**Background**

Crews that jet and clean sewers work from trucks and trailers with a diesel engine, a filtered water tank and a booster. They need a horizontal high-pressure triplex plunger pump with a built-in reducer, driven from the engine through a flexible coupling. About 300 a year are wanted. It is a mid-priced working machine: cost matters, but a stopped crew costs more.

**Goals**

- At least 240 l/min at 200 bar, the rating of the hoses and nozzles, with the engine at 1,800 rpm.
- No more than 115 kW at the input shaft.
- Up to six hours a day at full load.
- Packings and valves can be renewed from the front and top, with the pump bolted down.
- Suction valves that stick after storage can be freed by hand with less than 20 N, without opening the pump.
- Water that leaks past the packings must not reach the oil.

**Constraints**

- Room: 850 mm long, 650 mm wide and 400 mm high. Mass: at most 300 kg.
- Base: stiff frame, four M16 screws from below on 276 x 240 mm.
- Coupling: bore 50 mm, 70 mm long, 14 mm key, M12 screw in the shaft's end. Its centre line can lie 120 to 180 mm above the mounting faces.
- Feed: 2 to 3 bar, through a 66 mm flange port with four M10 screws on 80 x 72 mm.
- Pressure line: G1 1/4, sealing on a flat face. Leakage hose: G1/2.
- Feed and pressure lines may come from either side; the installer blanks the unused ports.
- Filtered water up to 40 °C; outdoor use, with spray and dirt.

**Design reasoning**

## Matching the plungers to the engine

A 70 mm stroke and a crank speed near 800 rpm keep the mean plunger speed at 2 x 0.07 x 804 / 60 = 1.9 m/s. A 25:56 gear pair turns 1,800 rpm into 804 rpm. The brief then picks the plunger, taking 87% overall efficiency:

| Plunger | Swept flow | Shaft power at 200 bar | Verdict |
|---|---|---|---|
| 40 mm | 212 l/min | 81 kW | too little water |
| **45 mm** | **268 l/min** | **103 kW** | chosen |
| 50 mm | 331 l/min | 127 kW | too much for the engine |

Each plunger pushes with 20 MPa x 1,590 mm² = 31.8 kN. The input carries 545 Nm and the crank 545 x 2.24 = 1,221 Nm. With throws 120 degrees apart, one or two cylinders deliver at any moment, so two at full pressure is the load case.

## Fitting drive and crank into the room

| Choice | Taken | Alternative | Why it loses |
|---|---|---|---|
| Pinion position | level with the crank, 123 mm ahead | above or below it | shaft line at 268 or 22 mm; the brief allows 120 to 180 |
| Crank support | two roller bearings, 297 mm apart | two more between the throws | two 33 mm bearings widen the pump from 583 to 649 of 650 mm, and need a split case or carriers |
| Suction valves | lying, behind the front cover | upright under the cylinders | they would come out downwards, not from the front or top |

With two bearings the crankcase stays one casting. The crank just passes through its 156 mm side opening. The price is a long span under load, so the crank has 80 mm pins and full webs. Even so I estimate that it leans 4 arc-minutes in its main bearings at the peak, more than the 3 that catalogues allow for cylindrical roller bearings of this size. They are therefore spherical roller bearings 22216, 80 x 140 x 33 mm, which align themselves.

## Carrying 1,221 Nm to the crank

The gears are module 3 with a 9 degree helix and mesh over 61 mm. Their flanks are ground after hardening; left as hardened, they would be louder and have next to no margin against pitting at full power. The tooth force is 545 Nm / 0.038 m = 14.4 kN, and its axial part 14.4 x tan 9° = 2.3 kN. A spherical roller bearing, held between circlips and shoulders, takes this thrust on the pinion. The pinion's other bearing is a cylindrical roller bearing that floats and comes apart, so the pinion can enter with the cover.

The wheel sits on a 78 mm seat with a 22 x 14 key. On the key's flank the pressure is 1,221 Nm / 0.039 m / (5 x 48 mm) = 130 MPa, under half the 305 MPa at which normalised C45 yields.

## Keeping side load off the plungers

The 160 mm connecting rods lean up to 12.6 degrees, which gives 31.8 x tan 12.6° = 7.1 kN of side load. The 76 mm crossheads, 75 mm long, take it at a mean 1.3 MPa in bores in the crankcase. Guide, oil-seal seat and front bores are bored in line from the front, so each diameter must exceed the one behind it: 76, 80, 82 and 86 mm.

Big-end pressure is 31.8 kN / (80 x 31 mm) = 12.8 MPa. The cap side is lightly loaded, so oil enters there.

## Keeping water and oil apart

A hardened 40 mm rod runs in the oil seal, and a ceramic plunger bolted to its end runs in the packings. At the forward end of the stroke, the plunger's foot stops 7 mm short of the low-pressure seal. At the rear end, the splash washer stops 28 mm short of the oil seal. Neither seal meets the other's surface.

Seepage past the main seal returns to the suction side. What passes the second seal falls through openings in the case to a drain cover. The ring that holds this seal lies 144 mm behind the manifold's front face, and its O-ring grips the bore, so two M5 threads in its front face take a puller.

## Holding 200 bar

Each main seal sits in a removable sleeve, so a worn seal bore doesn't cost a manifold. Pressure pushes each delivering sleeve forward with 20 MPa over 60 mm, 56.5 kN, and each suction-valve plug with 20 MPa over 72 mm, 81.4 kN. Two cylinders put 276 kN on the front cover, a mean of 23 kN on each of its twelve M16 screws. Their proof load is 157 mm² x 830 MPa = 130 kN. The top cover's eight carry more, 33 kN each, as all three outlets stay under 20 MPa over 75 mm.

Six of the front cover's screws pass through the manifold into the crankcase. Two shorter ones under the cover hold the manifold when the cover is off.

The valves lift 6 mm. The suction spring's 46 N over the 44 mm bore opens at 0.3 bar, well under the feed pressure.

## Freeing a stuck valve

A lever with an eccentric pushes a sealed pin through the manifold's back and lifts the suction poppet 1.5 mm. The springs need about 72 N x 3.1 mm / 36 mm = 6 N at the ring. With friction I expect about 11 N, which leaves 9 N at the ring for the sticking itself.

## Materials and processes for 300 pumps a year

| Pieces | Material | Process, and what it asks |
|---|---|---|
| Crankcase, reducer housing and cover | cast iron | sand cast, bored, painted; draft, 3 mm of stock, openings for cores |
| Rear, bearing, inspection and drain covers | aluminium A356 | sand cast, machined joints; spot faces under screws |
| Manifold, valve covers | ductile iron | sand cast, machined, 20 µm nickel; manifold bores 0.04 mm larger for it |
| Connecting rods, caps | ductile iron | cast, then reamed and bored as pairs |
| Crossheads | ductile iron | turned, pocket milled |
| Crankshaft | 42CrMo4 | forged, induction hardened, ground; sloping webs, large fillets |
| Wheel, pinion, wrist pins | 16MnCr5 | turned, gears hobbed, case hardened; flanks and seats ground, for which the hob leaves 0.15 mm on each flank |
| Crosshead rods, valve seats, poppets, lifter pins | stainless 420 | turned, hardened, ground |
| Sleeves, bushes, plugs | stainless 304 | turned; lead-ins for O-rings |
| Lantern and head rings | phosphor bronze | turned |
| Valve cages | acetal | moulded; no undercuts |
| Lifter bodies and forks | brass | turned, milled |
| Retaining plate, lifting brackets | steel S355 | laser cut; brackets bent and zinc plated |

Plungers, bearings, shells, seals, disc springs, screws, keys and screw plugs are bought.

## Building it up

1. Slide the rods with their crossheads in from the rear and push them forward. Pass the crankshaft in sideways, then fit its bearings and the reducer housing.
2. Put the outer ring of the pinion's floating bearing into the housing, since the wheel will overlap it. Press on the wheel while the crank's other end is still open to an anvil. Screw on the retaining plate, then fit the bearing cover.
3. Bolt on the rod caps through the rear opening and close it.
4. Assemble pinion, locating bearing, the floating bearing's inner ring and reducer cover at the bench, wind them into mesh, then dowel and screw the cover.
5. Fit oil seals, plungers and rear packings, then the manifold, sleeves and valves, then the two valve covers. The inspection and drain covers close the case.

## Check against the brief

| Target | Verdict |
|---|---|
| 240 l/min | likely: 268 swept, 255 with 5% lost; 10% may be lost, so to be measured |
| 200 bar | mean screw load is about a quarter of proof; worst screw, preload, and fatigue of screws and manifold to be worked out; castings and seals to be pressure tested |
| 115 kW | met at 103 kW if efficiency is 87%; 78% would still do |
| Six hours a day at full load | not shown, see below; the pinion bearings' life and the oil temperature are also to be worked out |
| Service from front and top | met for valves and main seals; the ring that holds the second seal has two puller threads, and drawing it out is to be tested |
| Valve freed under 20 N | about 11 N estimated without the sticking; to be tested on stuck valves |
| No water in the oil | to be tested |
| 850 x 650 x 400 mm | met: 772 x 583 x 356 |
| 300 kg | 250 to 270 kg estimated; to be weighed |
| Base, coupling, ports on both sides, drain | met: M16 on 276 x 240 mm; shaft 50 x 70 mm, 14 mm key, M12; 66 mm and G1 1/4 ports, G1/2 drain; shaft line at 145 mm |
| Feed of 2 to 3 bar | met: valves open at 0.3 bar |
| Water to 40 °C, spray and dirt | NBR seals stand 100 °C; the input seal lacks a dust lip and must become a type AS |
| Middle price | not costed; needs quotes before release |

The weak spots are my own trade-offs:

- **Gears.** Grinding the flanks costs an operation, and before release the ground teeth still need a pitting calculation.
- **Room underneath.** The lifter rings hang 3 mm above the mounting plane, the manifold's drain plugs 1.5 mm and its inlet flanges 1 mm. The pump needs an open frame or feet; the buyer has yet to be asked which the frame allows.
- **Crank.** It still bends over its long span, though its bearings follow. Before release their life, the crank's fatigue strength and end float and the gears' tooth contact have to be worked out.
- **Rear cover.** Four screws stand only 0.9 diameters from the edge; they are loaded along their axes only.
- **Outlet threads.** They are milled, and each needs a plug gauge.

design.py (build123d, millimetres) builds the pieces and their assembly, and ends with product, the parts list, where each made piece names the folder of its shop programs. Part 1 of 3:

FILE: design.py
"""Triplex plunger pump with a helical reducer: 267 l/min at 200 bar and 800 crank rpm."""
from functools import cache
from math import acos, asin, atan, cos, degrees, pi, radians, sin, sqrt, tan

from build123d import *


# The castings have their origin on the crank axis: x along it toward the reducer, y toward the manifold.
X, Y, Z = Vector(1, 0, 0), Vector(0, 1, 0), Vector(0, 0, 1)
SIDES = (-1, 1)
AXIS_HEIGHT = 145
STOCK = 3  # on the machined faces of castings
G_HALF, G_ONE = 20.955, 33.249  # ISO 228 pipe threads G1/2 and G1
THREADS = {5: (0.8, 4.2), 6: (1, 5), 8: (1.25, 6.8), 10: (1.5, 8.5), 12: (1.75, 10.2), 16: (2, 14), 22: (1.5, 20.5), G_HALF: (1.814, 19), G_ONE: (2.309, 31)}  # pitch, tap drill
CLEAR = {6: 6.6, 10: 11, 16: 17.5}
SPOT = {6: 11, 10: 18, 16: 26}
FACE_CORD, FACE_GROOVE_W, FACE_GROOVE_H = 3.5, 4.8, 2.8  # O-rings of the covers
CORD, GLAND_DEPTH, GLAND_W, BACKUP_T = 2.5, 2, 3.5, 1.5  # O-rings of the fluid end
SLIP, TIGHT, PIN_TIGHT = 0.05, 0.03, 0.02  # off the diameter of what slides into a bore; interference of bearing rings and keys; of dowel pins
END_FLOAT, LEAD_IN = 0.4, 1.2  # seats are this much deeper than what sits in them; depth of the 30 degree cone that lets an O-ring in

# Crank train
PITCH, THROW, ROD_L = 94, 35, 160
CYLINDERS = (-PITCH, 0, PITCH)
THROW_ANGLES = (120, 240, 0)
PIN_D, PIN_W, PIN_FILLET, CHEEK_R = 80, 42, 5, 60
CHEEK = ((16, THROW, PIN_D + 4), (22, 26, 98), (26, 23, 104))  # the forging beside a pin: distance, throw and diameter
WEB_D, WEB_W, WEB_THROW, END_WEB_D, END_WEB_THROW = 124, 28, 13, 112, 18
JOURNAL_D, MAIN_OD, MAIN_W, MAIN_X = 80, 140, 33, 132  # spherical roller bearing 22216
MAIN_END, MAIN_SEAT, MAIN_BORE = MAIN_X + MAIN_W, MAIN_W + END_FLOAT, MAIN_OD + 0.04  # G7
SHOULDER_D, SEAT_D, SEAT_TIGHT, CRANK_END = 94, 78, 0.01, 256
GEAR_KEY, GEAR_KEY_DEPTH, HUB_KEYWAY = (22, 14, 70), 9, SEAT_D / 2 + 5.4  # DIN 6885
GEAR_KEY_SEAT = Plane((216, 0, SEAT_D / 2 - GEAR_KEY_DEPTH))
PLATE_D, PLATE_T, PLATE_SCREWS = 100, 10, (-20, 20)
ROD_W, BIG_BORE, BIG_OD, SMALL_BORE, SMALL_OD, SHANK_T = 32, 84, 106, 39, 52, 23
TANG_AT, TANG_D, TANG_L = (0, BIG_BORE / 2 - 1.2, 9), 6, 5
OIL_HOLE_D, BUSH_W = 5, 30  # the small end is fed on its unloaded side
CAP_OIL_WAYS, CAP_OIL_D, FUNNEL_D = [X.rotate(Axis.Z, s * 35) for s in SIDES], 6, 12  # and the big end on its own, where the cap dips
CAP_SCREWS, CAP_HALF, CAP_SEAT, ROD_THREAD = (-52, 52), 62, 20, 27
FIT_D, FIT_L, FIT_DEPTH, BOLT_L = 11, 26, 8, 45  # the bolts' ground shanks cross the split in reamed holes, and locate the cap
FIT_HOLE = FIT_D + 0.01
WRIST_D, WRIST_L, WRIST_GROOVE = 35, 58, (37, 1.6)  # DIN 472 groove
GUIDE_D, GUIDE_Y, BOSS_X = 76, 122, 134
CROSSHEAD_BACK, CROSSHEAD_FRONT, POCKET, POCKET_END = 33, 42, (ROD_W + 0.8, 62, 9.5), 28
FLANGE_D, FLANGE_T, FLANGE_SPIGOT = 74, 6.5, (30, 3)
FLANGE_SCREWS = [(sx * 26, sy * 15) for sx in SIDES for sy in SIDES]
VENTS, VENT_D = [(0, -26), (0, 26)], 8  # oil and air pass through the crosshead
STEM_D, STEM_L, STEM_SPIGOT, STEM_THREAD = 40, 122, (16, 5), 30
SPLASH_D, SPLASH_T = 65, 1
PLUNGER_D, PLUNGER_L = 45, 117

# Crankcase
REAR, FRONT, CASE_HALF, SIDE_DRAFT, WALL = -140, 384, 169, 3.5, 12
CROWN_Y, CROWN_Z, CROWN_REAR_R, CROWN_FRONT_R, CHEEK_TIP = 10, 129, 378, 534, 311
NOSE_HALF, NOSE_Z = 162, 77
RIDGE_X, RIDGE_BEND, RIDGE_R, RIDGE_SINK, RIDGE_END = 61, 27, 12, 5.5, 190
PAD_X, PAD_R, OPENING_D, GASKET_T = 172, 108, 156, 0.5
SIDE_SCREWS = [(87 * cos(radians(a + 22.5)), 87 * sin(radians(a + 22.5))) for a in range(0, 360, 45)]
OIL_WAYS, OIL_WAY_D = [(0, -90), (0, 90)], 12  # to the reducer
OIL_PLUGS = [(-PAD_X, -51, s * 112) for s in SIDES]
MOUNT_X, LOW_Z, MOUNT_THREAD = 138, 123, 32
HIGH_Y, LOW_Y = (-75, 165), (-115, 204)
MOUNTS = [(s * MOUNT_X, y, z) for ys, z in ((HIGH_Y, AXIS_HEIGHT), (LOW_Y, LOW_Z)) for y in ys for s in SIDES]
REAR_OPENING, REAR_RING = (270, 148, 18), (286, 158, 25)
REAR_SCREWS = [(sx * 69, REAR, sz * 89) for sx in SIDES for sz in SIDES] + [(s * 156, REAR, 0) for s in SIDES]
LID_Y, LID_Z, LID, LID_T, LID_RING, RECESS = 284, 72, (292, 68, 20), 10, (246, 57, 14.5), (296, 72, 22)
LID_SCREWS, LID_SEAT = (-132, 132), 4
WINDOW, LID_TRAY, LID_TRAY_H = (50, 46, 8), (232, 42, 10), 3  # the leakage's way to the drain
OIL_SEAL_D, OIL_SEAL_W, OIL_SEAL_Y = 80, 8, 253
DUCT, DUCT_Y, DUCT_Z = (26, 40, 8), 227, 62  # opens each guide's end to the sump, so that the crosshead pumps nothing against the seal
THROAT_D, BUSH_D, BUSH_Y = 82, 86, 354
THROAT_CONE = (THROAT_D - OIL_SEAL_D) / 2 / tan(radians(30))
THROAT_Y = OIL_SEAL_Y + OIL_SEAL_W + THROAT_CONE
TIE_Z, TIE_THREAD = 44, 46
TIES = [(s * x, TIE_Z) for s in SIDES for x in (47, 141)] + [(s * 47, -TIE_Z) for s in SIDES]
HEAD_SCREWS = [(s * 141, -TIE_Z) for s in SIDES]
LABEL, LABEL_Y, LABEL_Z, LABEL_T = (78, 38, 4), 3, 137, 1

# Rear cover, filler and bearing cover
DOME_R, DOME_Y, LIP_T, REAR_SEAT = 126, -62, 10, -148
FILLER_TOP, FILLER_LEAN, FILLER_D, FILLER_L, FILLER_THREAD = Vector(0, -173, 69), 18, 38, 62, 18
FILLER_WAY = Z.rotate(Axis.X, FILLER_LEAN)
COVER_X, COVER_R, COVER_SEAT, RELIEF_D = PAD_X + GASKET_T, 106, 8.5, 128
SPIGOT_L = COVER_X - MAIN_X
JACK_HOLES = [(94 * cos(radians(a)), 94 * sin(radians(a))) for a in (0, 135, 225)]

# Reducer
CENTRES, MODULE, PINION_TEETH, WHEEL_TEETH, BACKLASH = 123, 3, 25, 56, 0.15
PRESSURE_ANGLE, HELIX = 25, degrees(acos(MODULE * (PINION_TEETH + WHEEL_TEETH) / 2 / CENTRES))
PINION_HELIX = HELIX - 1.5 / 60  # lead correction: under load the overhung wheel leans away by as much, with the input anticlockwise
WHEEL_HUB, WHEEL_FACE, HUB_D, WHEEL_RECESS = (176, 257), (203, 264), 112, PLATE_D + 2
WHEEL_ROOM = (180, 7)  # in the cover's bearing boss
PULLER_HOLES, PULLER_THREAD = [(0, -66), (0, 66)], 24  # M12, to draw the wheel off
PINION_FACE, SHAFT_SHOULDER, SHAFT_END = (202.5, 265), 313.5, 383.5
BOX_R, BOX_FRONT_R, BOX_WALL, BOX_RING_IN, BOX_FLOOR, BOX_SPLIT, BOX_FACE = 115, 73, 11.5, 6, 201, 259, SHAFT_SHOULDER - 2
BOX_SCREWS = [(-121, 0)] + [(y, s * z) for y, z in ((-68, 101), (70, 103), (183, 52)) for s in SIDES]
BOX_DOWELS, BOX_LUGS = [(0, -120), (0, 120)], [(-116, -20), (201, 0)]
BOX_SEAT, BOX_COVER_SEAT, BOX_LUG_L, BOX_DOWEL_LUG_L = 191, 283, 68, 20
PILOT, THRUST = (45, 85, 19), (55, 100, 25)  # roller bearings NJ 209 and 22211
PILOT_X, PILOT_SEAT, THRUST_X, SPACER_T = BOX_FLOOR - PILOT[2], PILOT[2] + END_FLOAT, 272, 3
THRUST_END, PILOT_BORE, THRUST_BORE = THRUST_X + THRUST[2], PILOT[1] + 0.03, THRUST[1] + 0.04  # G7
BORE_GROOVE, SHAFT_GROOVE = (103.5, 3.15), (52, 2.15)  # DIN 472 and DIN 471
INPUT_SEAL, INPUT_D, INPUT_KEY, INPUT_KEY_DEPTH = (55, 75, 8), 50, (14, 9, 60), 5.5
INPUT_KEY_SEAT = Plane((INPUT_D / 2 - INPUT_KEY_DEPTH, 0, SHAFT_END - 5 - INPUT_KEY[2] / 2 - PILOT_X), Z, X)

# Manifold and its covers
HEAD_FRONT, HEAD_TOP, HEAD_HALF, HEAD_LOW, HEAD_HIGH, PORT_X = 520, 116.5, 162, -143, 62, 180
OUT_Y, OUT_Z, OUT_GALLERY = 420.5, 80, 31
PLATING = 0.04  # the bores are this much larger, for their 20 um of nickel
OUT_D, OUT_PITCH, OUT_FLANK, OUT_CORE = 42, 2.309, 27.5, 39.55  # ISO 228 G1 1/4, before plating; fittings seal on the flat boss, to ISO 1179
OUT_PITCH_D = 40.52 + PLATING / sin(radians(OUT_FLANK))  # once plated, it lies midway between 40.431 and 40.611
OUT_THREAD, OUT_RELIEF, OUT_DEPTH, OUT_LEAD_IN, OUT_TURNS = 20, 42.5, 22.8, 2.4, 10
OUT_START = (OUT_THREAD + OUT_DEPTH) / 2  # the helix runs out in the relief
IN_Y, IN_Z, IN_D, IN_DEPTH = 439.5, -95, 66, 12
GALLERY, GALLERY_AT, GALLERY_HALF = (33, 65, 12), (413.5, -93.5), 132
IN_BOLTS = [(IN_Y + sy * 40, IN_Z + sz * 36) for sy in SIDES for sz in SIDES]
VALVE_Y, OUTLETS, INLET_Z, PASSAGE_D, PASSAGE_Z = 474.5, (-81, 0, 81), -93, 32, -78
TOP_SCREWS = [(sx * x, VALVE_Y + sy * 26) for sx in SIDES for x in (40, 121) for sy in SIDES]
FRONT_SCREWS = [(s * x, z) for s in SIDES for x, z in ((146, -17), (47, -127), (141, -127))]
FRONT_JACKS = [(s * 146, -69) for s in SIDES]
TOP_COVER, TOP_COVER_T, FRONT_COVER_T, COVER_THREAD, HEAD_SEAT = (278, 82, 14), 23.5, 25, 26, 17
FRONT_COVER, RUN_OUT = (2 * HEAD_HALF - 3, HEAD_HIGH - HEAD_LOW - 3, 14), 17  # a screw's seat this near a cover's edge runs out over it
DRAIN_Y, DRAIN_Z, DRAIN_SPOT, RETURN_D = 412, -138, 30, 10

# Packings and valves
SLEEVE_D, SLEEVE_Y, SLEEVE_FLANGE, SLEEVE_BORE, SLEEVE_PORT = 76, 382, (84, 10), (50, 113), 30
SLEEVE_GLANDS = (444, 499)
BUSH_L, BUSH_LIP, BUSH_GLAND = 40, 8, 33
BOTTOM_Y, BOTTOM_L, BOTTOM_WALL, BOTTOM_GLAND, LOW_SEAL = BUSH_Y + BUSH_LIP, 14, 5, 5, (PLUNGER_D, 53, 5.5)
BOTTOM_PULLERS, BOTTOM_THREAD = [(0, -31.2), (0, 31.2)], 8  # M5, blind, between the seal and the O-ring's groove
LANTERN_Y, LANTERN_L, LANTERN_VENT, SUPPORT_T, HIGH_SEAL, HEAD_RING_T = BOTTOM_Y + BOTTOM_L, 12, 3, 3, (PLUNGER_D, 60, 7.5), 5
HIGH_SEAL_Y = LANTERN_Y + LANTERN_L + SUPPORT_T
HEAD_RING_Y, HEAD_RING_NOSE = HIGH_SEAL_Y + HIGH_SEAL[2] + 1, 3.4  # its nose holds the seal between the lips, which stay free
INLET = dict(bore=44, seat=66, room=72, spring=41.5, wire=3, free=38, disc=(40, 20.4, 1, 2.3))  # 46 N: opens at 0.3 bar
OUTLET = dict(bore=34, seat=56, room=66, spring=28.5, wire=2.5, free=32, disc=(31.5, 16.3, 0.8, 1.85))  # 32 N
SEAT_L, SEAT_STEP, SEAT_GLAND, POPPET_FACE, POPPET_BACK, VALVE_H, CAGE_WALL, LIFT, VALVE_STEM = 14, 11, 4, 11.5, 18, 48, 3, 6, 10
SEAT_LEDGE, BARB, BARB_Z = 3.5, 0.4, 12.3  # four barbs of the cage catch under the seat's lip
SEAT_FILLET, SEAT_RELIEF = 2, (40, 6)  # the corners of the valve bores; a puller's room under the outlet seats
DISC_NIP = 0.7  # the covers press a disc spring (outside, bore, thickness, free height) this far: 880 N on each inlet valve, 610 N on each outlet valve
CAGE_RIM, DISC_PLAY = 0.5, 0.6  # a rim on the cage centres it
INLET_H, OUTLET_H = (VALVE_H + valve["disc"][3] - DISC_NIP for valve in (INLET, OUTLET))
VALVE_SPRING_L = VALVE_H - CAGE_WALL - POPPET_BACK
INLET_Y, INLET_THROAT, OUTLET_Z, OUTLET_RING, PLUG_GLAND = 447, 48, HEAD_TOP - OUTLET_H, 68, 10
PLUG_L = HEAD_FRONT - INLET_Y - INLET_H
BUSH_SEAT, FLANGE_SEAT, PULLER = BUSH_Y + BUSH_L - FRONT + END_FLOAT, SLEEVE_FLANGE[1], (10, 12)  # sleeves and plugs are drawn by an M10 thread

LIFTER_Z, WASHER_T, LIFTER_HEX, LIFTER_THREAD = -98, 1.5, (30, 8), 14  # DIN 3852 stud end M22 x 1.5
NOSE_D, NOSE_END, LIFTER_ROOM, LIFTER_FLOOR = 22, 20, 14.5, 10
LIFTER_GROOVE, LOCK_Z = (19, 5.2), 14  # the fork is turned upright on the nose, and locked there by a set screw
FORK_D, FORK_END, FORK_ROOM, FORK_SLOT, SLOT_FLOOR, PIVOT, PIVOT_D = 32, 42, 28.5, 6.5, 25, 34, 4
LEVER_T, LEVER_L, LEVER_RING, LEVER_HUB, LEVER_HOLE, LEVER_SWING = 6, 36, (16, 7), 10, 4.1, 75
CAM_R, CAM_THROW, CAM_REST = 4.5, 4, 67  # an eccentric: raised, it stands 8 degrees past centre and holds the poppet 1.5 open
CAM_LOW = CAM_R + CAM_THROW * cos(radians(CAM_REST))
PUSH_D, PUSH_L, PUSH_HEAD, PUSH_GLAND, PUSH_GLAND_W, PUSH_GLAND_DEPTH = 10, 103, (13.5, 3), 27, 2.1, 1.3
LIFTER_Y = FRONT - WASHER_T
PUSH_Y = LIFTER_Y - PIVOT + CAM_LOW
LIFTER_SPRING = dict(spring=13.5, wire=1.2, free=27)  # 24 N
LIFTER_SPRING_L = LIFTER_Y - LIFTER_FLOOR - PUSH_Y - PUSH_HEAD[1]

# Lifting bracket
EYE_T, EYE_W, EYE_BACK, EYE_TOP, EYE_HOLE, EYE_HOLE_Z, EYE_BEND = 5, 44, 30, 66, (28, 22), 41, 7.5

UP, DOWN = (Align.CENTER, Align.CENTER, Align.MIN), (Align.CENTER, Align.CENTER, Align.MAX)
CUT, KEEP = Mode.SUBTRACT, Mode.INTERSECT


# Sketches and features that many pieces share

def outline(plane, points, radius=0, corners=None):
    with BuildSketch(plane) as sketch:
        Polygon(*points, align=None)
        if radius:
            fillet([sketch.vertices().sort_by_distance((*p, 0))[0] for p in corners or points], radius)
    return sketch.sketch


def rounded(plane, size, at=(0, 0)):
    with BuildSketch(plane) as sketch:
        with Locations(at):
            RectangleRounded(*size)
    return sketch.sketch


def turn(*points, mode=Mode.ADD):
    revolve(outline(Plane.XZ, points), Axis.Z, mode=mode)


def ring(outer, inner, start, length, mode=Mode.ADD):
    turn((inner / 2, start), (outer / 2, start), (outer / 2, start + length), (inner / 2, start + length), mode=mode)


def gland(d, start, width=GLAND_W + BACKUP_T, depth=GLAND_DEPTH):
    ring(d + 1, d - 2 * depth, start, width, CUT)


def break_ends(part, size):
    levels = part.edges().filter_by(GeomType.CIRCLE).group_by(Axis.Z)
    chamfer(levels[0] + levels[-1], size)


def posts(points, way, d, length, draft=0, mode=Mode.ADD):
    with Locations(*[Plane(p, z_dir=way) for p in points]):
        if draft:
            Cone(d / 2, d / 2 - length * tan(radians(draft)), length, align=UP, mode=mode)
        else:
            Cylinder(d / 2, length, align=UP, mode=mode)


def holes(points, out, d, depth):
    posts(points, -out, d, depth, mode=CUT)


def spot_faces(points, out, d):
    posts(points, out, d, 60, mode=CUT)


def tapped(points, out, d, length):
    pitch, core = THREADS[d]
    holes(points, out, d, length)
    holes(points, out, core, length + 2.5 * pitch)


def lead_in(points, out, d, depth=LEAD_IN):
    posts(points, -out, d + 2 * depth * tan(radians(30)), depth, draft=30, mode=CUT)


def face_off(point, out):
    split(bisect_by=Plane(point, z_dir=out), keep=Keep.BOTTOM)


def at_x(x, places):
    return [(x, y, z) for y, z in places]


def at_y(y, places):
    return [(x, y, z) for x, z in places]


def at_z(z, places):
    return [(x, y, z) for x, y in places]


def in_line(y, z=0):
    return [(x, y, z) for x in CYLINDERS]


def grown(size, by):
    return size[0] + 2 * by, size[1] + 2 * by, size[2] + by


def flanks(half, draft, height=160):
    """The room between two sides that lean in from the parting."""
    top = half - height * tan(radians(draft))
    return Solid.extrude(outline(Plane.XZ.offset(300), [(-half, 0), (half, 0), (top, height), (-top, height)]).face(), Y * 800)


def ridge(surface, x, start, end):
    """A half-sunk hairpin rib; surface(x, s) gives the points of its centre line."""
    way = 1 if end > start else -1
    leg = [start + (end - start) * k / 8 for k in range(9)]
    legs = [[surface(x + side * RIDGE_BEND, s) for s in leg] for side in SIDES]
    bend = [surface(x - RIDGE_BEND * cos(radians(a)), end + way * RIDGE_BEND * sin(radians(a))) for a in range(15, 180, 15)]
    path = Edge.make_spline(legs[0] + bend + legs[1][::-1])
    return Solid.sweep(Face(Wire.make_circle(RIDGE_R, Plane(path @ 0, z_dir=path % 0))), Wire([path]))


# Crankcase

def crown(y):
    r = CROWN_REAR_R if y < CROWN_Y else CROWN_FRONT_R
    return CROWN_Z - r + sqrt(r * r - (y - CROWN_Y) ** 2)


def crown_arcs(start, end, drop=0):
    for a, b in ((start, CROWN_Y), (CROWN_Y, end)):
        ThreePointArc(*[(y, crown(y) - drop) for y in (a, (a + b) / 2, b)])


def shoulders(part):
    """The edges between a body's leaning sides and its top."""
    sides = part.faces().sort_by(Axis.X)
    return [e for f in (sides[0], sides[-1]) for e in f.edges() if e.center().Z > 1 and e.bounding_box().size.Y > 10]


def case_barrel():
    tail, cheek = REAR - STOCK, 240
    with BuildPart() as barrel:
        with BuildSketch(Plane.YZ):
            with BuildLine():
                crown_arcs(tail, cheek)
                slope = asin((cheek - CROWN_Y) / CROWN_FRONT_R)
                Spline((cheek, crown(cheek)), (288, 46), (CHEEK_TIP, 0), tangents=((cos(slope), -sin(slope)), (0.03, -1)))
                Polyline((CHEEK_TIP, 0), (tail - 2, 0), (tail, crown(tail)))
            make_face()
        extrude(amount=PAD_X, both=True)
        add(flanks(CASE_HALF, SIDE_DRAFT), mode=KEEP)
        fillet(shoulders(barrel), 9)
    return barrel.part


def case_nose():
    tip = FRONT + STOCK
    with BuildPart() as nose:
        with BuildSketch(Plane.YZ):
            with BuildLine():
                top = Line((200, NOSE_Z), (340, NOSE_Z))
                fall = TangentArc(top @ 1, (tip, 65), tangent=(1, 0))
                Polyline(fall @ 1, (tip + 1.5, 0), (200, 0), top @ 0)
            make_face()
        extrude(amount=PAD_X, both=True)
        add(flanks(NOSE_HALF, 1.5), mode=KEEP)
        fillet(shoulders(nose), 9)
    return nose.part


def case_pads():
    with BuildPart() as pads:
        posts([(-PAD_X - 10, 0, 0)], X, 2 * PAD_R, 2 * PAD_X + 20)
        plug_pad = [(-104, 0), (-102, 34), (-66, 130), (-38, 130), (-10, 104), (0, 0)]
        extrude(outline(Plane.YZ.offset(-PAD_X - 10), plug_pad, 12, plug_pad[2:4]), 40, dir=X)
        add(flanks(PAD_X + STOCK + 2, 1.1), mode=KEEP)
    return pads.part


def mount_boss():
    with BuildPart() as boss:
        turn((0, -60), (23, -60), (20, -8), (18.5, -5), (15.5, -2.5), (15, STOCK), (0, STOCK))
    return boss.part


def boss_ramp(y, foot):
    """The web that runs from a high boss down onto the crown."""
    with BuildPart() as ramp:
        with BuildSketch(Plane.YZ.offset(MOUNT_X)):
            with BuildLine():
                top = TangentArc((y, 139), (foot, crown(foot) - 1.5), tangent=(foot - y, 0))
                Polyline(top @ 1, (foot, 90), (y, 90), top @ 0)
            make_face()
        extrude(amount=25, both=True)
        add(Pos(MOUNT_X, 0, 0) * flanks(30, 5.5), mode=KEEP)
        fillet([e for e in shoulders(ramp) if e.center().Z > 100], 4)
    return ramp.part

@cache
def case_outside():
    with BuildPart() as case:
        add([case_barrel(), case_nose(), case_pads()])
        add([ridge(lambda x, y: Vector(x, y, crown(y) - RIDGE_SINK), s * RIDGE_X, REAR - 15, RIDGE_END) for s in SIDES])
        face_off((0, REAR - STOCK - 2, 0), (0, -1, 0.02))
        add([Pos(p) * mount_boss() for p in MOUNTS])
        add([Pos(x, 0, 0) * boss_ramp(y, foot) for y, foot in zip(HIGH_Y, (-8, 82)) for x in (0, -2 * MOUNT_X)])
        extrude(rounded(Plane.XY.offset(120), grown(LABEL, 4), (0, LABEL_Y)), LABEL_Z + 2 - 120, taper=8)
        for half, start, end in ((CASE_HALF, REAR - 1, CHEEK_TIP - 8), (NOSE_HALF, 200, FRONT + 1)):  # the bead on the parting
            bead = [(-half - 2.5, 0), (half + 2.5, 0), (half + 2, 2), (half - 1, 4), (1 - half, 4), (-half - 2, 2)]
            extrude(outline(Plane.XZ.offset(-start), bead), end - start, dir=Y)
        mirror(about=Plane.XY)
    return case.part


@cache
def case_room():
    """What the cores leave open."""
    start, end = REAR + 30, 225
    with BuildPart() as room:
        with BuildSketch(Plane.YZ):
            with BuildLine():
                crown_arcs(start, end, WALL)
                Polyline((end, crown(end) - WALL), (end + 2, 0), (start - 2, 0), (start, crown(start) - WALL))
            make_face()
        extrude(amount=PAD_X, both=True)
        add(flanks(CASE_HALF - 15, SIDE_DRAFT), mode=KEEP)
        fillet(shoulders(room), 10)
        guides = [(GUIDE_Y, -10), (GUIDE_Y, 51), (end + 9, 54), (end + 9, -10)]
        extrude(outline(Plane.YZ, guides, 8, guides[1:2]), PAD_X, both=True, mode=CUT)
        for s in SIDES:
            posts([(s * BOSS_X, 0, 0)], X * s, 200, 40, draft=-10, mode=CUT)
        posts([(x, y, z - 50) for x, y, z in MOUNTS], Z, 38, 60, draft=-3, mode=CUT)
        for x in CYLINDERS:
            extrude(rounded(Plane.XY, WINDOW, (x, LID_Y)), NOSE_Z + 25, taper=1.1)
            extrude(rounded(Plane.XY, DUCT, (x, DUCT_Y)), DUCT_Z, taper=1.1)
        mirror(about=Plane.XY)
        for screws, length in ((REAR_SCREWS[:4], 38), (REAR_SCREWS[4:], 42)):  # bosses keep the tapped holes blind
            posts(screws, Y, 30, length, draft=3, mode=CUT)
        extrude(rounded(Plane.XZ.offset(-start - 10), REAR_OPENING), 75)
        posts([(-PAD_X - 35, 0, 0)], X, OPENING_D - 2 * STOCK, 2 * PAD_X + 70)
        posts(in_line(GUIDE_Y - 5), Y, GUIDE_D - 2 * STOCK, FRONT + 45 - GUIDE_Y)
    return room.part


def make_crankcase():
    with BuildPart() as case:
        add(case_outside())
        add(case_room(), mode=CUT)
        face_off((0, REAR, 0), -Y)
        face_off((0, FRONT, 0), Y)
        for s in SIDES:
            face_off((s * PAD_X, 0, 0), X * s)
            tapped(at_x(s * PAD_X, SIDE_SCREWS), X * s, 10, 24)
            mounts = [(x, y, s * z) for x, y, z in MOUNTS]
            spot_faces(mounts, Z * s, 34)
            tapped(mounts, Z * s, 16, MOUNT_THREAD)
            extrude(rounded(Plane.XY.offset(s * LID_Z), RECESS, (0, LID_Y)), s * 20, mode=CUT)
            extrude(rounded(Plane.XY.offset(s * LABEL_Z), grown(LABEL, 3), (0, LABEL_Y)), s * 5, mode=CUT)
            tapped([(x, LID_Y, s * LID_Z) for x in LID_SCREWS], Z * s, 6, 13)
            lead_in([(s * PAD_X, 0, 0)], X * s, OPENING_D)
        holes([(PAD_X, 0, 0)], X, OPENING_D, 2 * PAD_X)
        holes(at_x(PAD_X, OIL_WAYS), X, OIL_WAY_D, 45)
        tapped(OIL_PLUGS, -X, G_HALF, 14)
        holes(OIL_PLUGS, -X, THREADS[G_HALF][1], 42)
        tapped(REAR_SCREWS, -Y, 10, 25)
        for d, y in ((BUSH_D, BUSH_Y), (THROAT_D, THROAT_Y), (OIL_SEAL_D, OIL_SEAL_Y), (GUIDE_D, GUIDE_Y - 5)):
            holes(in_line(FRONT), Y, d, FRONT - y)
        posts(in_line(THROAT_Y), -Y, THROAT_D, THROAT_CONE, draft=30, mode=CUT)  # leads the seal in
        tapped(at_y(FRONT, TIES + HEAD_SCREWS), Y, 16, TIE_THREAD)
    return case.part


# Covers of the crankcase

def dome_point(x, s):
    return Vector(x, DOME_Y, 0) - Y.rotate(Axis.X, -degrees(s / DOME_R)) * (DOME_R - RIDGE_SINK)


def rear_dome(r, half):
    with BuildPart() as dome:
        posts([(-PAD_X, DOME_Y, 0)], X, 2 * r, 2 * PAD_X)
        extrude(outline(Plane.XY, [(-half, REAR + STOCK), (half, REAR + STOCK), (half - 14, -200), (14 - half, -200)]), r, both=True, mode=KEEP)
        fillet(dome.edges().filter_by(GeomType.ELLIPSE), 9)
    return dome.part


@cache
def rear_cover_outside():
    joint, top = Plane.XZ.offset(-REAR - STOCK), crown(REAR)
    corner = CASE_HALF - top * tan(radians(SIDE_DRAFT))
    rim = [(CASE_HALF, 0), (corner, top), (-corner, top), (-CASE_HALF, 0), (-corner, -top), (corner, -top)]
    with BuildPart() as cover:
        add(rear_dome(DOME_R, corner + 1))
        add([ridge(dome_point, s * RIDGE_X, start, end) for s in SIDES for start, end in ((135, 14), (-135, -68))])
        extrude(rounded(joint, (2 * PAD_X, 2 * top + 16, 5)), 70, taper=8, mode=KEEP)
        extrude(outline(joint, rim, 8, rim[1:3] + rim[4:]), LIP_T + STOCK, dir=-Y, taper=2)
        with BuildSketch(Plane(FILLER_TOP + FILLER_WAY * STOCK, X, FILLER_WAY)):  # the filler's boss
            Circle(23)
            Polygon((22.9, -2), (26, 35), (-26, 35), (-22.9, -2), align=None)
        extrude(amount=-55)
        face_off((0, REAR + STOCK, 0), Y)
    return cover.part


def rear_cover_room():
    with BuildPart() as room:
        extrude(rounded(Plane.XZ.offset(-REAR - STOCK), REAR_OPENING), 60, taper=3)
        posts([(-PAD_X, DOME_Y, 0)], X, 2 * DOME_R - 16, 2 * PAD_X, mode=KEEP)
        posts([FILLER_TOP], -FILLER_WAY, 50, 42, mode=CUT)
    return room.part


def make_rear_cover():
    with BuildPart() as cover:
        add(rear_cover_outside())
        add(rear_cover_room(), mode=CUT)
        face_off((0, REAR, 0), Y)
        joint = Plane.XZ.offset(-REAR)
        extrude(rounded(joint, grown(REAR_RING, FACE_GROOVE_W / 2)).cut(rounded(joint, grown(REAR_RING, -FACE_GROOVE_W / 2))), FACE_GROOVE_H, mode=CUT)
        holes(REAR_SCREWS, Y, CLEAR[10], 30)
        spot_faces([(x, REAR_SEAT, z) for x, _, z in REAR_SCREWS], -Y, 22)
        spot_faces([FILLER_TOP], FILLER_WAY, 48)
        holes([FILLER_TOP], FILLER_WAY, FILLER_D, FILLER_L + 3)
    return cover.part


def make_filler_tube():
    with BuildPart() as tube:
        ring(FILLER_D + 0.06, THREADS[G_ONE][1], -FILLER_L, FILLER_L)  # knurled at the top; the plain part seals
        holes([(0, 0, 0)], Z, G_ONE, FILLER_THREAD)
        break_ends(tube, 0.5)
    return tube.part


def bearing_dome(rise):
    with BuildPart() as dome:
        with BuildSketch(Plane.XZ):
            with BuildLine():
                arc = TangentArc((0, 22.5 + rise), (COVER_R - 1, 13 + rise / 3), tangent=(1, 0))
                Polyline(arc @ 1, (COVER_R, -STOCK), (0, -STOCK), arc @ 0)
            make_face()
        revolve(axis=Axis.Z)
    return dome.part


@cache
def bearing_cover_outside():
    rib = [(38, -4), (72, -17), (103, -15), (103, 15), (72, 17), (38, 4)]
    with BuildPart() as cover:
        for angle in range(0, 360, 45):
            extrude(Rot(0, 0, angle) * outline(Plane.XY.offset(9), rib, 50, [rib[1], rib[4]]), 18, dir=Z, taper=10)
        add(Rot(0, 0, 22.5) * bearing_dome(5), mode=KEEP)
        add(bearing_dome(0))
        turn((0, 15), (43, 15), (41, 25), (38, 27), (0, 27))
        posts([(0, 0, -STOCK)], -Z, OPENING_D + 2 * STOCK + 1, SPIGOT_L, draft=1.5)
    return cover.part


def bearing_cover_room():
    low, floor = -SPIGOT_L - STOCK, MAIN_SEAT - SPIGOT_L - STOCK
    with BuildPart() as room:
        turn((0, low), (MAIN_OD / 2 - 2, low), (MAIN_OD / 2 - 3.5, floor), (RELIEF_D / 2, floor), (RELIEF_D / 2 - 2, 7), (30, 15), (0, 15))
    return room.part


def make_bearing_cover():
    with BuildPart() as cover:
        add(bearing_cover_outside())
        add(bearing_cover_room(), mode=CUT)
        face_off((0, 0, -SPIGOT_L), -Z)
        ring(2 * COVER_R + 4, OPENING_D - SLIP, -SPIGOT_L, SPIGOT_L, CUT)
        holes([(0, 0, -SPIGOT_L)], -Z, MAIN_BORE, MAIN_SEAT)
        lead_in([(0, 0, -SPIGOT_L)], -Z, MAIN_BORE)
        holes(at_z(0, SIDE_SCREWS), -Z, CLEAR[10], 30)
        spot_faces(at_z(COVER_SEAT, SIDE_SCREWS), Z, SPOT[10])
        holes(at_z(0, JACK_HOLES), -Z, 8, 30)
    return cover.part


def make_side_gasket():
    with BuildPart() as gasket:
        ring(2 * COVER_R, OPENING_D + 1, 0, GASKET_T)
        holes(at_z(0, SIDE_SCREWS), -Z, CLEAR[10], GASKET_T)
        holes(at_z(0, OIL_WAYS), -Z, OIL_WAY_D, GASKET_T)
    return gasket.part


@cache
def lid_casting():
    with BuildPart() as lid:
        extrude(rounded(Plane.XY.offset(-2), LID), LID_T + 2, taper=2)
        fillet(lid.edges().group_by(Axis.Z)[-1], 2)
        turn((0, LID_T - 1), (18, LID_T - 1), (15, LID_T + 4), (0, LID_T + 4))
        for x in (-76, 0, 76):
            loft([outline(Plane(Vector(x, 0, LID_T - 1)), [(0, 31), (-15, -20), (0, -31), (15, -20)], 2),
                  outline(Plane(Vector(x, 0, LID_T + 3.5)), [(0, 14), (-9, -18), (0, -25), (9, -18)], 1)])
    return lid.part


def make_inspection_cover():
    with BuildPart() as lid:
        add(lid_casting())
        face_off((0, 0, 0), -Z)
        extrude(rounded(Plane.XY, grown(LID_RING, FACE_GROOVE_W / 2)).cut(rounded(Plane.XY, grown(LID_RING, -FACE_GROOVE_W / 2))), FACE_GROOVE_H, mode=CUT)
        extrude(rounded(Plane.XY, LID_TRAY), LID_TRAY_H, mode=CUT)
        holes([(x, 0, 0) for x in LID_SCREWS], -Z, CLEAR[6], LID_T)
        spot_faces([(x, 0, LID_SEAT) for x in LID_SCREWS], Z, SPOT[6])
    return lid.part


def make_drain_cover():
    with BuildPart() as lid:
        add(make_inspection_cover())
        holes([(0, 0, 0)], -Z, G_HALF, 20)
    return lid.part


def make_rating_plate():
    with BuildPart() as plate:
        extrude(rounded(Plane.XY, LABEL), LABEL_T)
    return plate.part


def make_lifting_bracket():
    with BuildPart() as bracket:
        inner = EYE_BACK - EYE_T
        with BuildSketch(Plane.YZ) as side:
            Polygon((-EYE_W / 2, 0), (EYE_BACK, 0), (EYE_BACK, EYE_TOP), (inner, EYE_TOP), (inner, EYE_T), (-EYE_W / 2, EYE_T), align=None)
            fillet(side.vertices().sort_by_distance((inner, EYE_T, 0))[0], EYE_BEND)
            fillet(side.vertices().sort_by_distance((EYE_BACK, 0, 0))[0], EYE_BEND + EYE_T)
        extrude(amount=EYE_W / 2, both=True)
        ends = bracket.edges().filter_by(Axis.Z).group_by(Axis.Y)[0] + bracket.edges().filter_by(Axis.Y).group_by(Axis.Z)[-1]
        fillet(ends, EYE_W / 2 - 0.5)
        holes([(0, 0, EYE_T)], Z, CLEAR[16], EYE_T)
        with BuildSketch(Plane.XZ):
            with Locations((0, EYE_HOLE_Z)):
                SlotOverall(*EYE_HOLE, rotation=90)
        extrude(amount=-EYE_BACK, mode=CUT)
    return bracket.part


# Reducer

def pear(x, inset=0):
    """The reducer's outline round wheel and pinion."""
    big, small = BOX_R - inset, BOX_FRONT_R - inset
    u = (big - small) / CENTRES
    v = sqrt(1 - u * u)
    with BuildSketch(Plane.YZ.offset(x)) as sketch:
        with BuildLine():
            rear = ThreePointArc((big * u, big * v), (-big, 0), (big * u, -big * v))
            front = ThreePointArc((CENTRES + small * u, -small * v), (CENTRES + small, 0), (CENTRES + small * u, small * v))
            Line(rear @ 1, front @ 0)
            Line(front @ 1, rear @ 0)
        make_face()
    return sketch.sketch


def lugs(places, x, way, d, length, tip):
    with BuildPart() as lug:
        with BuildSketch():
            SlotCenterPoint((-7, 0), (0, 0), d)
        extrude(amount=length, taper=1.5)
        fillet(lug.edges().group_by(Axis.Z)[-1], tip)
    return [Plane((x, y, z), (0, y - min(max(y - abs(z) / 3, 0), CENTRES), z), way) * lug.part for y, z in places]


@cache
def housing_outside():
    rim = BOX_SPLIT + STOCK
    with BuildPart() as housing:
        extrude(pear(rim), rim - COVER_X - 2, dir=-X, taper=1.5)
        fillet(housing.edges().group_by(Axis.X)[0], 16)
        add(lugs(BOX_SCREWS + BOX_LUGS, rim, -X, 26, BOX_LUG_L, 10) + lugs(BOX_DOWELS, rim, -X, 21, 38, 8))
        posts([(190, 0, 0)], -X, 2 * COVER_R + 1, 190 - COVER_X + STOCK, draft=1.5)
        posts([(COVER_X, 0, 0)], -X, OPENING_D + 2 * STOCK + 1, SPIGOT_L + STOCK, draft=1.5)
    return housing.part


@cache
def housing_room():
    with BuildPart() as room:
        extrude(pear(BOX_SPLIT + STOCK, BOX_WALL), BOX_SPLIT + STOCK - BOX_FLOOR, dir=-X, taper=1.5)
        fillet(room.edges().group_by(Axis.X)[0], 3)
        posts([(BOX_FLOOR, 0, 0)], -X, RELIEF_D, BOX_FLOOR - MAIN_X + 25, draft=1.1)
    return room.part


def make_reducer_housing():
    with BuildPart() as housing:
        add(housing_outside())
        add(housing_room(), mode=CUT)
        face_off((BOX_SPLIT, 0, 0), X)
        face_off((MAIN_X, 0, 0), -X)
        with BuildSketch(Plane.YZ.offset(COVER_X)):
            Circle(COVER_R + 5)
            Circle((OPENING_D - SLIP) / 2, mode=CUT)
        extrude(amount=-SPIGOT_L, mode=CUT)
        holes([(MAIN_X, 0, 0)], -X, MAIN_BORE, MAIN_SEAT)
        lead_in([(MAIN_X, 0, 0)], -X, MAIN_BORE)
        holes([(BOX_FLOOR + 1, CENTRES, 0)], X, PILOT_BORE, PILOT_SEAT + 1)
        holes([(BOX_FLOOR, CENTRES, 0)], X, PILOT[1] - 10, PILOT_SEAT + 1)
        holes(at_x(COVER_X, SIDE_SCREWS), -X, CLEAR[10], 35)
        holes(at_x(COVER_X, OIL_WAYS), -X, OIL_WAY_D, 36)
        spot_faces(at_x(BOX_SEAT, SIDE_SCREWS), X, SPOT[10])
        groove = pear(BOX_SPLIT, BOX_RING_IN - FACE_GROOVE_W / 2).cut(pear(BOX_SPLIT, BOX_RING_IN + FACE_GROOVE_W / 2))
        extrude(groove, FACE_GROOVE_H, dir=-X, mode=CUT)
        tapped(at_x(BOX_SPLIT, BOX_SCREWS), X, 10, 20)
        holes(at_x(BOX_SPLIT, BOX_DOWELS), X, 10 - PIN_TIGHT, 13)
    return housing.part


@cache
def reducer_cover_outside():
    rim, top = BOX_SPLIT - STOCK, 297
    with BuildPart() as cover:
        extrude(pear(rim), top - rim, dir=X, taper=2)
        fillet(cover.edges().group_by(Axis.X)[-1], 8)
        with BuildSketch(Plane.YZ.offset(top - 5)):
            with Locations((CENTRES / 2, 0)):
                SlotCenterToCenter(CENTRES, 136)
        extrude(amount=18, taper=28)
        posts([(top, CENTRES, 0)], X, 100, BOX_FACE + STOCK - top, draft=10)
        posts([(top + 10, 0, 0)], X, 78, 5, draft=-50, mode=CUT)
        add(lugs(BOX_SCREWS + BOX_LUGS, rim, X, 26, BOX_COVER_SEAT + 2 - rim, 2) + lugs(BOX_DOWELS, rim, X, 21, BOX_DOWEL_LUG_L, 3))
    return cover.part


def reducer_cover_room():
    rim = BOX_SPLIT - STOCK
    with BuildPart() as room:
        extrude(pear(rim, BOX_WALL), 32, dir=X, taper=3)
        posts([(rim, CENTRES, 0)], X, 138, 32, draft=-3, mode=CUT)
        posts([(rim, CENTRES, 0)], X, THRUST[1] - 5, THRUST_END - 2 - rim, draft=2)
        posts([(rim, CENTRES, 0)], X, INPUT_SEAL[1] - 4, 80, draft=2)
    return room.part


def make_reducer_cover():
    with BuildPart() as cover:
        add(reducer_cover_outside())
        add(reducer_cover_room(), mode=CUT)
        face_off((BOX_SPLIT, 0, 0), -X)
        face_off((BOX_FACE, 0, 0), X)
        for d, x in ((THRUST_BORE, THRUST_END), (THRUST[1] - 18, THRUST_END + 4), (INPUT_SEAL[1], BOX_FACE)):
            holes([(BOX_SPLIT, CENTRES, 0)], -X, d, x - BOX_SPLIT)
        holes([(THRUST_X, CENTRES, 0)], X, *BORE_GROOVE)
        holes([(BOX_SPLIT, 0, 0)], -X, *WHEEL_ROOM)
        lead_in([(BOX_FACE, CENTRES, 0)], X, INPUT_SEAL[1])
        holes(at_x(BOX_SPLIT, BOX_SCREWS), -X, CLEAR[10], 30)
        spot_faces(at_x(BOX_COVER_SEAT, BOX_SCREWS), X, SPOT[10])
        holes(at_x(BOX_SPLIT, BOX_DOWELS), -X, 10.03, 20)
    return cover.part


def pitch_radius(teeth):
    return CENTRES * teeth / (PINION_TEETH + WHEEL_TEETH)


def twist(teeth, length, helix=HELIX):
    return degrees(length * tan(radians(helix)) / pitch_radius(teeth))


def helical_teeth(teeth, start, length, helix):
    """Involute teeth; one stands on +x at the start."""
    r = pitch_radius(teeth)
    pressure = atan(tan(radians(PRESSURE_ANGLE)) / cos(radians(HELIX)))
    base, root, tip = r * cos(pressure), r - 1.25 * MODULE, r + MODULE
    foot = max(base + 0.1, root + 1.3)

    def half(radius):
        roll = acos(base / radius)
        return (pi / teeth - BACKLASH / r) / 2 + tan(pressure) - pressure - tan(roll) + roll

    def polar(radius, angle):
        return radius * cos(angle), radius * sin(angle)

    flank = [(root, pi / teeth - 0.4 / root), (root + 0.4, half(foot) + 0.45 / root)] + [(q, half(q)) for q in (foot + (tip - foot) * k / 4 for k in range(5))]
    with BuildSketch(Plane.XY.offset(start)) as section:
        with BuildLine():
            for k in range(teeth):
                a = 2 * pi * k / teeth
                rise, fall = (Spline([polar(q, a + s * b) for q, b in flank]) for s in SIDES)
                Line(rise @ 1, fall @ 1)
                Line(fall @ 0, polar(root, a + 2 * pi / teeth - flank[0][1]))
        make_face()
    return Solid.extrude_linear_with_rotation(section.sketch.face(), (0, 0, start), Z * length, twist(teeth, length, helix))


def keyway(plane, key):
    with BuildSketch(plane) as seat:
        SlotOverall(key[2], key[0] - TIGHT)
    return seat.sketch


def wheel_hub():
    with BuildPart() as hub:
        ring(HUB_D, SEAT_D, 0, WHEEL_HUB[1] - WHEEL_HUB[0])
        break_ends(hub, 1)
    return hub.part


def wheel_blank():
    with BuildPart() as blank:
        add(wheel_hub())
        ring(2 * (pitch_radius(WHEEL_TEETH) + MODULE), WHEEL_RECESS, WHEEL_FACE[0] - WHEEL_HUB[0], WHEEL_FACE[1] - WHEEL_FACE[0])
    return blank.part


def make_wheel():
    start, width = WHEEL_FACE[0] - WHEEL_HUB[0], WHEEL_FACE[1] - WHEEL_FACE[0]
    with BuildPart() as wheel:
        add(helical_teeth(WHEEL_TEETH, start, width, HELIX))
        holes([(0, 0, start + width)], Z, WHEEL_RECESS, width)
        add(wheel_hub())
        Box(HUB_KEYWAY, GEAR_KEY[0], 200, align=(Align.MIN, Align.CENTER, Align.CENTER), mode=CUT)
        tapped(at_z(start + width, PULLER_HOLES), Z, 12, PULLER_THREAD)
    return wheel.part

def pinion_shaft(d):
    """The turned shaft with the diameter d under the teeth; z runs from the small bearing's end."""
    steps = ((PILOT[0] + TIGHT, BOX_FLOOR), (54, PINION_FACE[0]), (d, PINION_FACE[1]), (64, THRUST_X), (THRUST[0] + TIGHT, SHAFT_SHOULDER), (INPUT_D, SHAFT_END))
    with BuildPart() as shaft:
        start = PILOT_X
        for size, end in steps:
            posts([(0, 0, start - PILOT_X)], Z, size, end - start)
            start = end
        break_ends(shaft, 1)
        ring(60, SHAFT_GROOVE[0], THRUST_END + SPACER_T - PILOT_X, SHAFT_GROOVE[1], CUT)
        r, land = (THRUST[0] + TIGHT) / 2, SHAFT_SHOULDER - PILOT_X
        turn((r - 0.6, land), (r + 0.6, land), (r + 0.6, land - 4), mode=CUT)  # leads the seal's lip on
    return shaft.part


def make_pinion():
    with BuildPart() as pinion:
        add(pinion_shaft(60))
        add(helical_teeth(PINION_TEETH, PINION_FACE[0] - PILOT_X, PINION_FACE[1] - PINION_FACE[0], -PINION_HELIX))
        extrude(keyway(INPUT_KEY_SEAT, INPUT_KEY), 20, mode=CUT)
        tapped([(0, 0, SHAFT_END - PILOT_X)], Z, 12, 29)
    return pinion.part


def plain_ring(outer, inner, length):
    with BuildPart() as part:
        ring(outer, inner, 0, length)
        break_ends(part, 0.3)
    return part.part


def make_gear_spacer():
    return plain_ring(SHOULDER_D, JOURNAL_D + 0.2, WHEEL_HUB[0] - MAIN_END)


def make_bearing_spacer():
    return plain_ring(65, THRUST[0] + 0.2, SPACER_T)


def make_retaining_plate():
    with BuildPart() as plate:
        Cylinder(PLATE_D / 2, PLATE_T, align=UP)
        holes([(0, y, PLATE_T) for y in PLATE_SCREWS], Z, CLEAR[10], PLATE_T)
    return plate.part


# Crank train

CRANK_PINS = [Vector(x, THROW * cos(radians(a)), THROW * sin(radians(a))) for x, a in zip(CYLINDERS, THROW_ANGLES)]
WRISTS = [Vector(p.X, p.Y + sqrt(ROD_L ** 2 - p.Z ** 2), 0) for p in CRANK_PINS]


def crank_sections():
    """Centre and diameter of the forging's round sections, from end to end."""
    def thrown(x, angle, throw):
        return Vector(x, throw, 0).rotate(Axis.X, angle)

    journal = JOURNAL_D + 5
    rows = [(X * x, journal) for x in (-MAIN_END - 6, CRANK_END + 6)]
    for s, angle in zip(SIDES, THROW_ANGLES[::2]):
        rows += [(X * s * (MAIN_X + 4), journal), (X * s * (MAIN_X + 1), SHOULDER_D), (X * s * (MAIN_X - 1), SHOULDER_D), (thrown(s * (MAIN_X - 6), angle, END_WEB_THROW), END_WEB_D)]
        rows += [(thrown((s * PITCH + w) / 2, THROW_ANGLES[1] + s * 60, WEB_THROW), WEB_D) for w in (-WEB_W, WEB_W)]
    rows += [(thrown(x + s * beside, angle, throw), d) for x, angle in zip(CYLINDERS, THROW_ANGLES) for s in SIDES for beside, throw, d in CHEEK]
    return sorted(rows, key=lambda row: row[0].X)


def forged_section(centre, d, draft=radians(15)):
    r = d / 2
    with BuildSketch(Plane(centre, Y, X)) as section:
        Circle(r)
        Polygon(*[(s * x, s * y) for s in SIDES for x, y in ((r * cos(draft), -r * sin(draft)), (r / cos(draft), 0), (r * cos(draft), r * sin(draft)))], align=None)
    return section.sketch


@cache
def crank_forging():
    with BuildPart() as forging:
        loft([forged_section(*row) for row in crank_sections()], ruled=True)
        for s in SIDES:
            face_off((-MAIN_END - 3.9, 0, 0), (-1, 0, 0.055 * s))
            face_off((CRANK_END + 3.9, 0, 0), (1, 0, 0.055 * s))
    return forging.part


def make_crankshaft():
    with BuildPart() as pin_cut:
        edge = [(PIN_D / 2, -PIN_W / 2), (PIN_D / 2, PIN_W / 2)]
        revolve(outline(Plane.XZ, edge + [(CHEEK_R, PIN_W / 2), (CHEEK_R, -PIN_W / 2)], PIN_FILLET, edge), Axis.Z)
    with BuildPart() as crank:
        add(crank_forging())
        add([Plane(p, Y, X) * pin_cut.part for p in CRANK_PINS], mode=CUT)
        face_off((-MAIN_END, 0, 0), -X)
        face_off((CRANK_END, 0, 0), X)
        for x, way, d in ((-MAIN_X, -X, JOURNAL_D + TIGHT), (MAIN_X, X, JOURNAL_D + TIGHT), (WHEEL_HUB[0], X, SEAT_D + SEAT_TIGHT)):
            with BuildSketch(Plane((x, 0, 0), Y, way)):
                Circle(55)
                Circle(d / 2, mode=CUT)
            extrude(amount=130, mode=CUT)
        extrude(keyway(GEAR_KEY_SEAT, GEAR_KEY), 20, mode=CUT)
        tapped([(CRANK_END, y, 0) for y in PLATE_SCREWS], X, 10, 18)
    return crank.part


def big_end(boss):
    """Half of a rod's big end as cast, on the +x side of the split."""
    with BuildPart() as end:
        posts([(0, 0, 0)], Z, BIG_OD, ROD_W / 2 + 2, draft=2)
        extrude(rounded(Plane.XY, (2 * boss, 2 * CAP_HALF, 4)), SHANK_T / 2, taper=2)
        face_off((-STOCK, 0, 0), (-1, 0, 0.03))
    return end.part


@cache
def rod_casting():
    with BuildPart() as rod:
        add(big_end(36))
        posts([(ROD_L, 0, 0)], Z, SMALL_OD, ROD_W / 2 + 2, draft=8)
        extrude(outline(Plane.XY, [(20, -20), (ROD_L, -13), (ROD_L, 13), (20, 20)]), SHANK_T / 2, taper=3)
        extrude(outline(Plane.XY.offset(4), [(60, -10), (128, -7), (128, 7), (60, 10)], 5), SHANK_T / 2, taper=-10, mode=CUT)
        posts([(0, 0, 0)], Z, BIG_BORE - 6, ROD_W, draft=-2, mode=CUT)
        posts([(ROD_L, 0, 0)], Z, SMALL_BORE - 7, ROD_W, draft=-3, mode=CUT)
        mirror(about=Plane.XY)
    return rod.part


@cache
def cap_casting():
    with BuildPart() as cap:
        add(big_end(CAP_SEAT + 2))
        posts([(0, 0, 0)], Z, BIG_BORE - 6, ROD_W, draft=-2, mode=CUT)
        mirror(about=Plane.XY)
    return cap.part


def cut_big_end():
    face_off((0, 0, 0), -X)
    for s in SIDES:
        face_off((0, 0, s * ROD_W / 2), Z * s)
    holes([(0, 0, ROD_W / 2)], Z, BIG_BORE, ROD_W)
    holes([TANG_AT], -X, TANG_D, TANG_L)


def make_connecting_rod():
    with BuildPart() as rod:
        add(rod_casting())
        cut_big_end()
        holes([(ROD_L, 0, ROD_W / 2)], Z, SMALL_BORE, ROD_W)
        holes([(ROD_L, 0, 0)], -X, OIL_HOLE_D, SMALL_OD)
        tapped([(0, y, 0) for y in CAP_SCREWS], -X, 10, ROD_THREAD)
        holes([(0, y, 0) for y in CAP_SCREWS], -X, FIT_HOLE, FIT_DEPTH)
    return rod.part


def make_rod_cap():
    with BuildPart() as cap:
        add(cap_casting())
        cut_big_end()
        holes([(0, y, 0) for y in CAP_SCREWS], -X, FIT_HOLE, CAP_SEAT)
        spot_faces([(CAP_SEAT, y, 0) for y in CAP_SCREWS], X, SPOT[10])
        for way in CAP_OIL_WAYS:
            holes([way * BIG_OD / 2], way, CAP_OIL_D, BIG_OD / 2)
            posts([way * BIG_OD / 2], -way, FUNNEL_D, 4, draft=45, mode=CUT)
    return cap.part


def crosshead_blank():
    with BuildPart() as blank:
        ring(GUIDE_D - 0.08, 0, -CROSSHEAD_BACK, CROSSHEAD_BACK + CROSSHEAD_FRONT)
        break_ends(blank, 0.8)
        holes([(0, 0, CROSSHEAD_FRONT)], Z, FLANGE_SPIGOT[0], FLANGE_SPIGOT[1] + 1)
    return blank.part


def make_crosshead():
    with BuildPart() as head:
        add(crosshead_blank())
        extrude(rounded(Plane.XY.offset(POCKET_END), POCKET), -POCKET_END - CROSSHEAD_BACK, mode=CUT)
        holes([(GUIDE_D / 2, 0, 0)], X, WRIST_D, GUIDE_D)
        for s in SIDES:
            holes([(s * WRIST_L / 2, 0, 0)], X * -s, *WRIST_GROOVE)
        tapped(at_z(CROSSHEAD_FRONT, FLANGE_SCREWS), Z, 6, 17)
        holes(at_z(CROSSHEAD_FRONT, VENTS), Z, VENT_D, CROSSHEAD_FRONT - POCKET_END)
    return head.part


def make_wrist_pin():
    with BuildPart() as pin:
        ring(WRIST_D - 0.03, 16, 0.1 - WRIST_L / 2, WRIST_L - 0.2)
        break_ends(pin, 0.5)
    return pin.part


def crosshead_rod_blank():
    with BuildPart() as rod:
        r, low, nose = STEM_D / 2, (FLANGE_SPIGOT[0] - SLIP) / 2, (STEM_SPIGOT[0] - SLIP) / 2
        turn((0, -FLANGE_SPIGOT[1]), (low, -FLANGE_SPIGOT[1]), (low, 0), (FLANGE_D / 2, 0), (FLANGE_D / 2, FLANGE_T), (r, FLANGE_T),
             (r, STEM_L - 3), (r - 1.2, STEM_L), (nose, STEM_L), (nose, STEM_L + STEM_SPIGOT[1]), (0, STEM_L + STEM_SPIGOT[1]))
        break_ends(rod, 0.5)
    return rod.part


def make_crosshead_rod():
    with BuildPart() as rod:
        add(crosshead_rod_blank())
        holes(at_z(FLANGE_T, FLANGE_SCREWS), Z, CLEAR[6], FLANGE_T)
        holes(at_z(FLANGE_T, VENTS), Z, VENT_D, FLANGE_T)
        tapped([(0, 0, STEM_L + STEM_SPIGOT[1])], Z, 10, STEM_THREAD)
    return rod.part


def make_splash_washer():
    with BuildPart() as washer:
        ring(SPLASH_D, STEM_SPIGOT[0] + 0.3, 0, SPLASH_T)
    return washer.part


# Fluid end

HEAD_PARTING = Plane.XZ.offset(-OUT_Y)


def from_parting(sketch, rear, front):
    extrude(sketch, OUT_Y - rear, dir=-Y, taper=1.1)
    extrude(sketch, front - OUT_Y, dir=Y, taper=1.1)
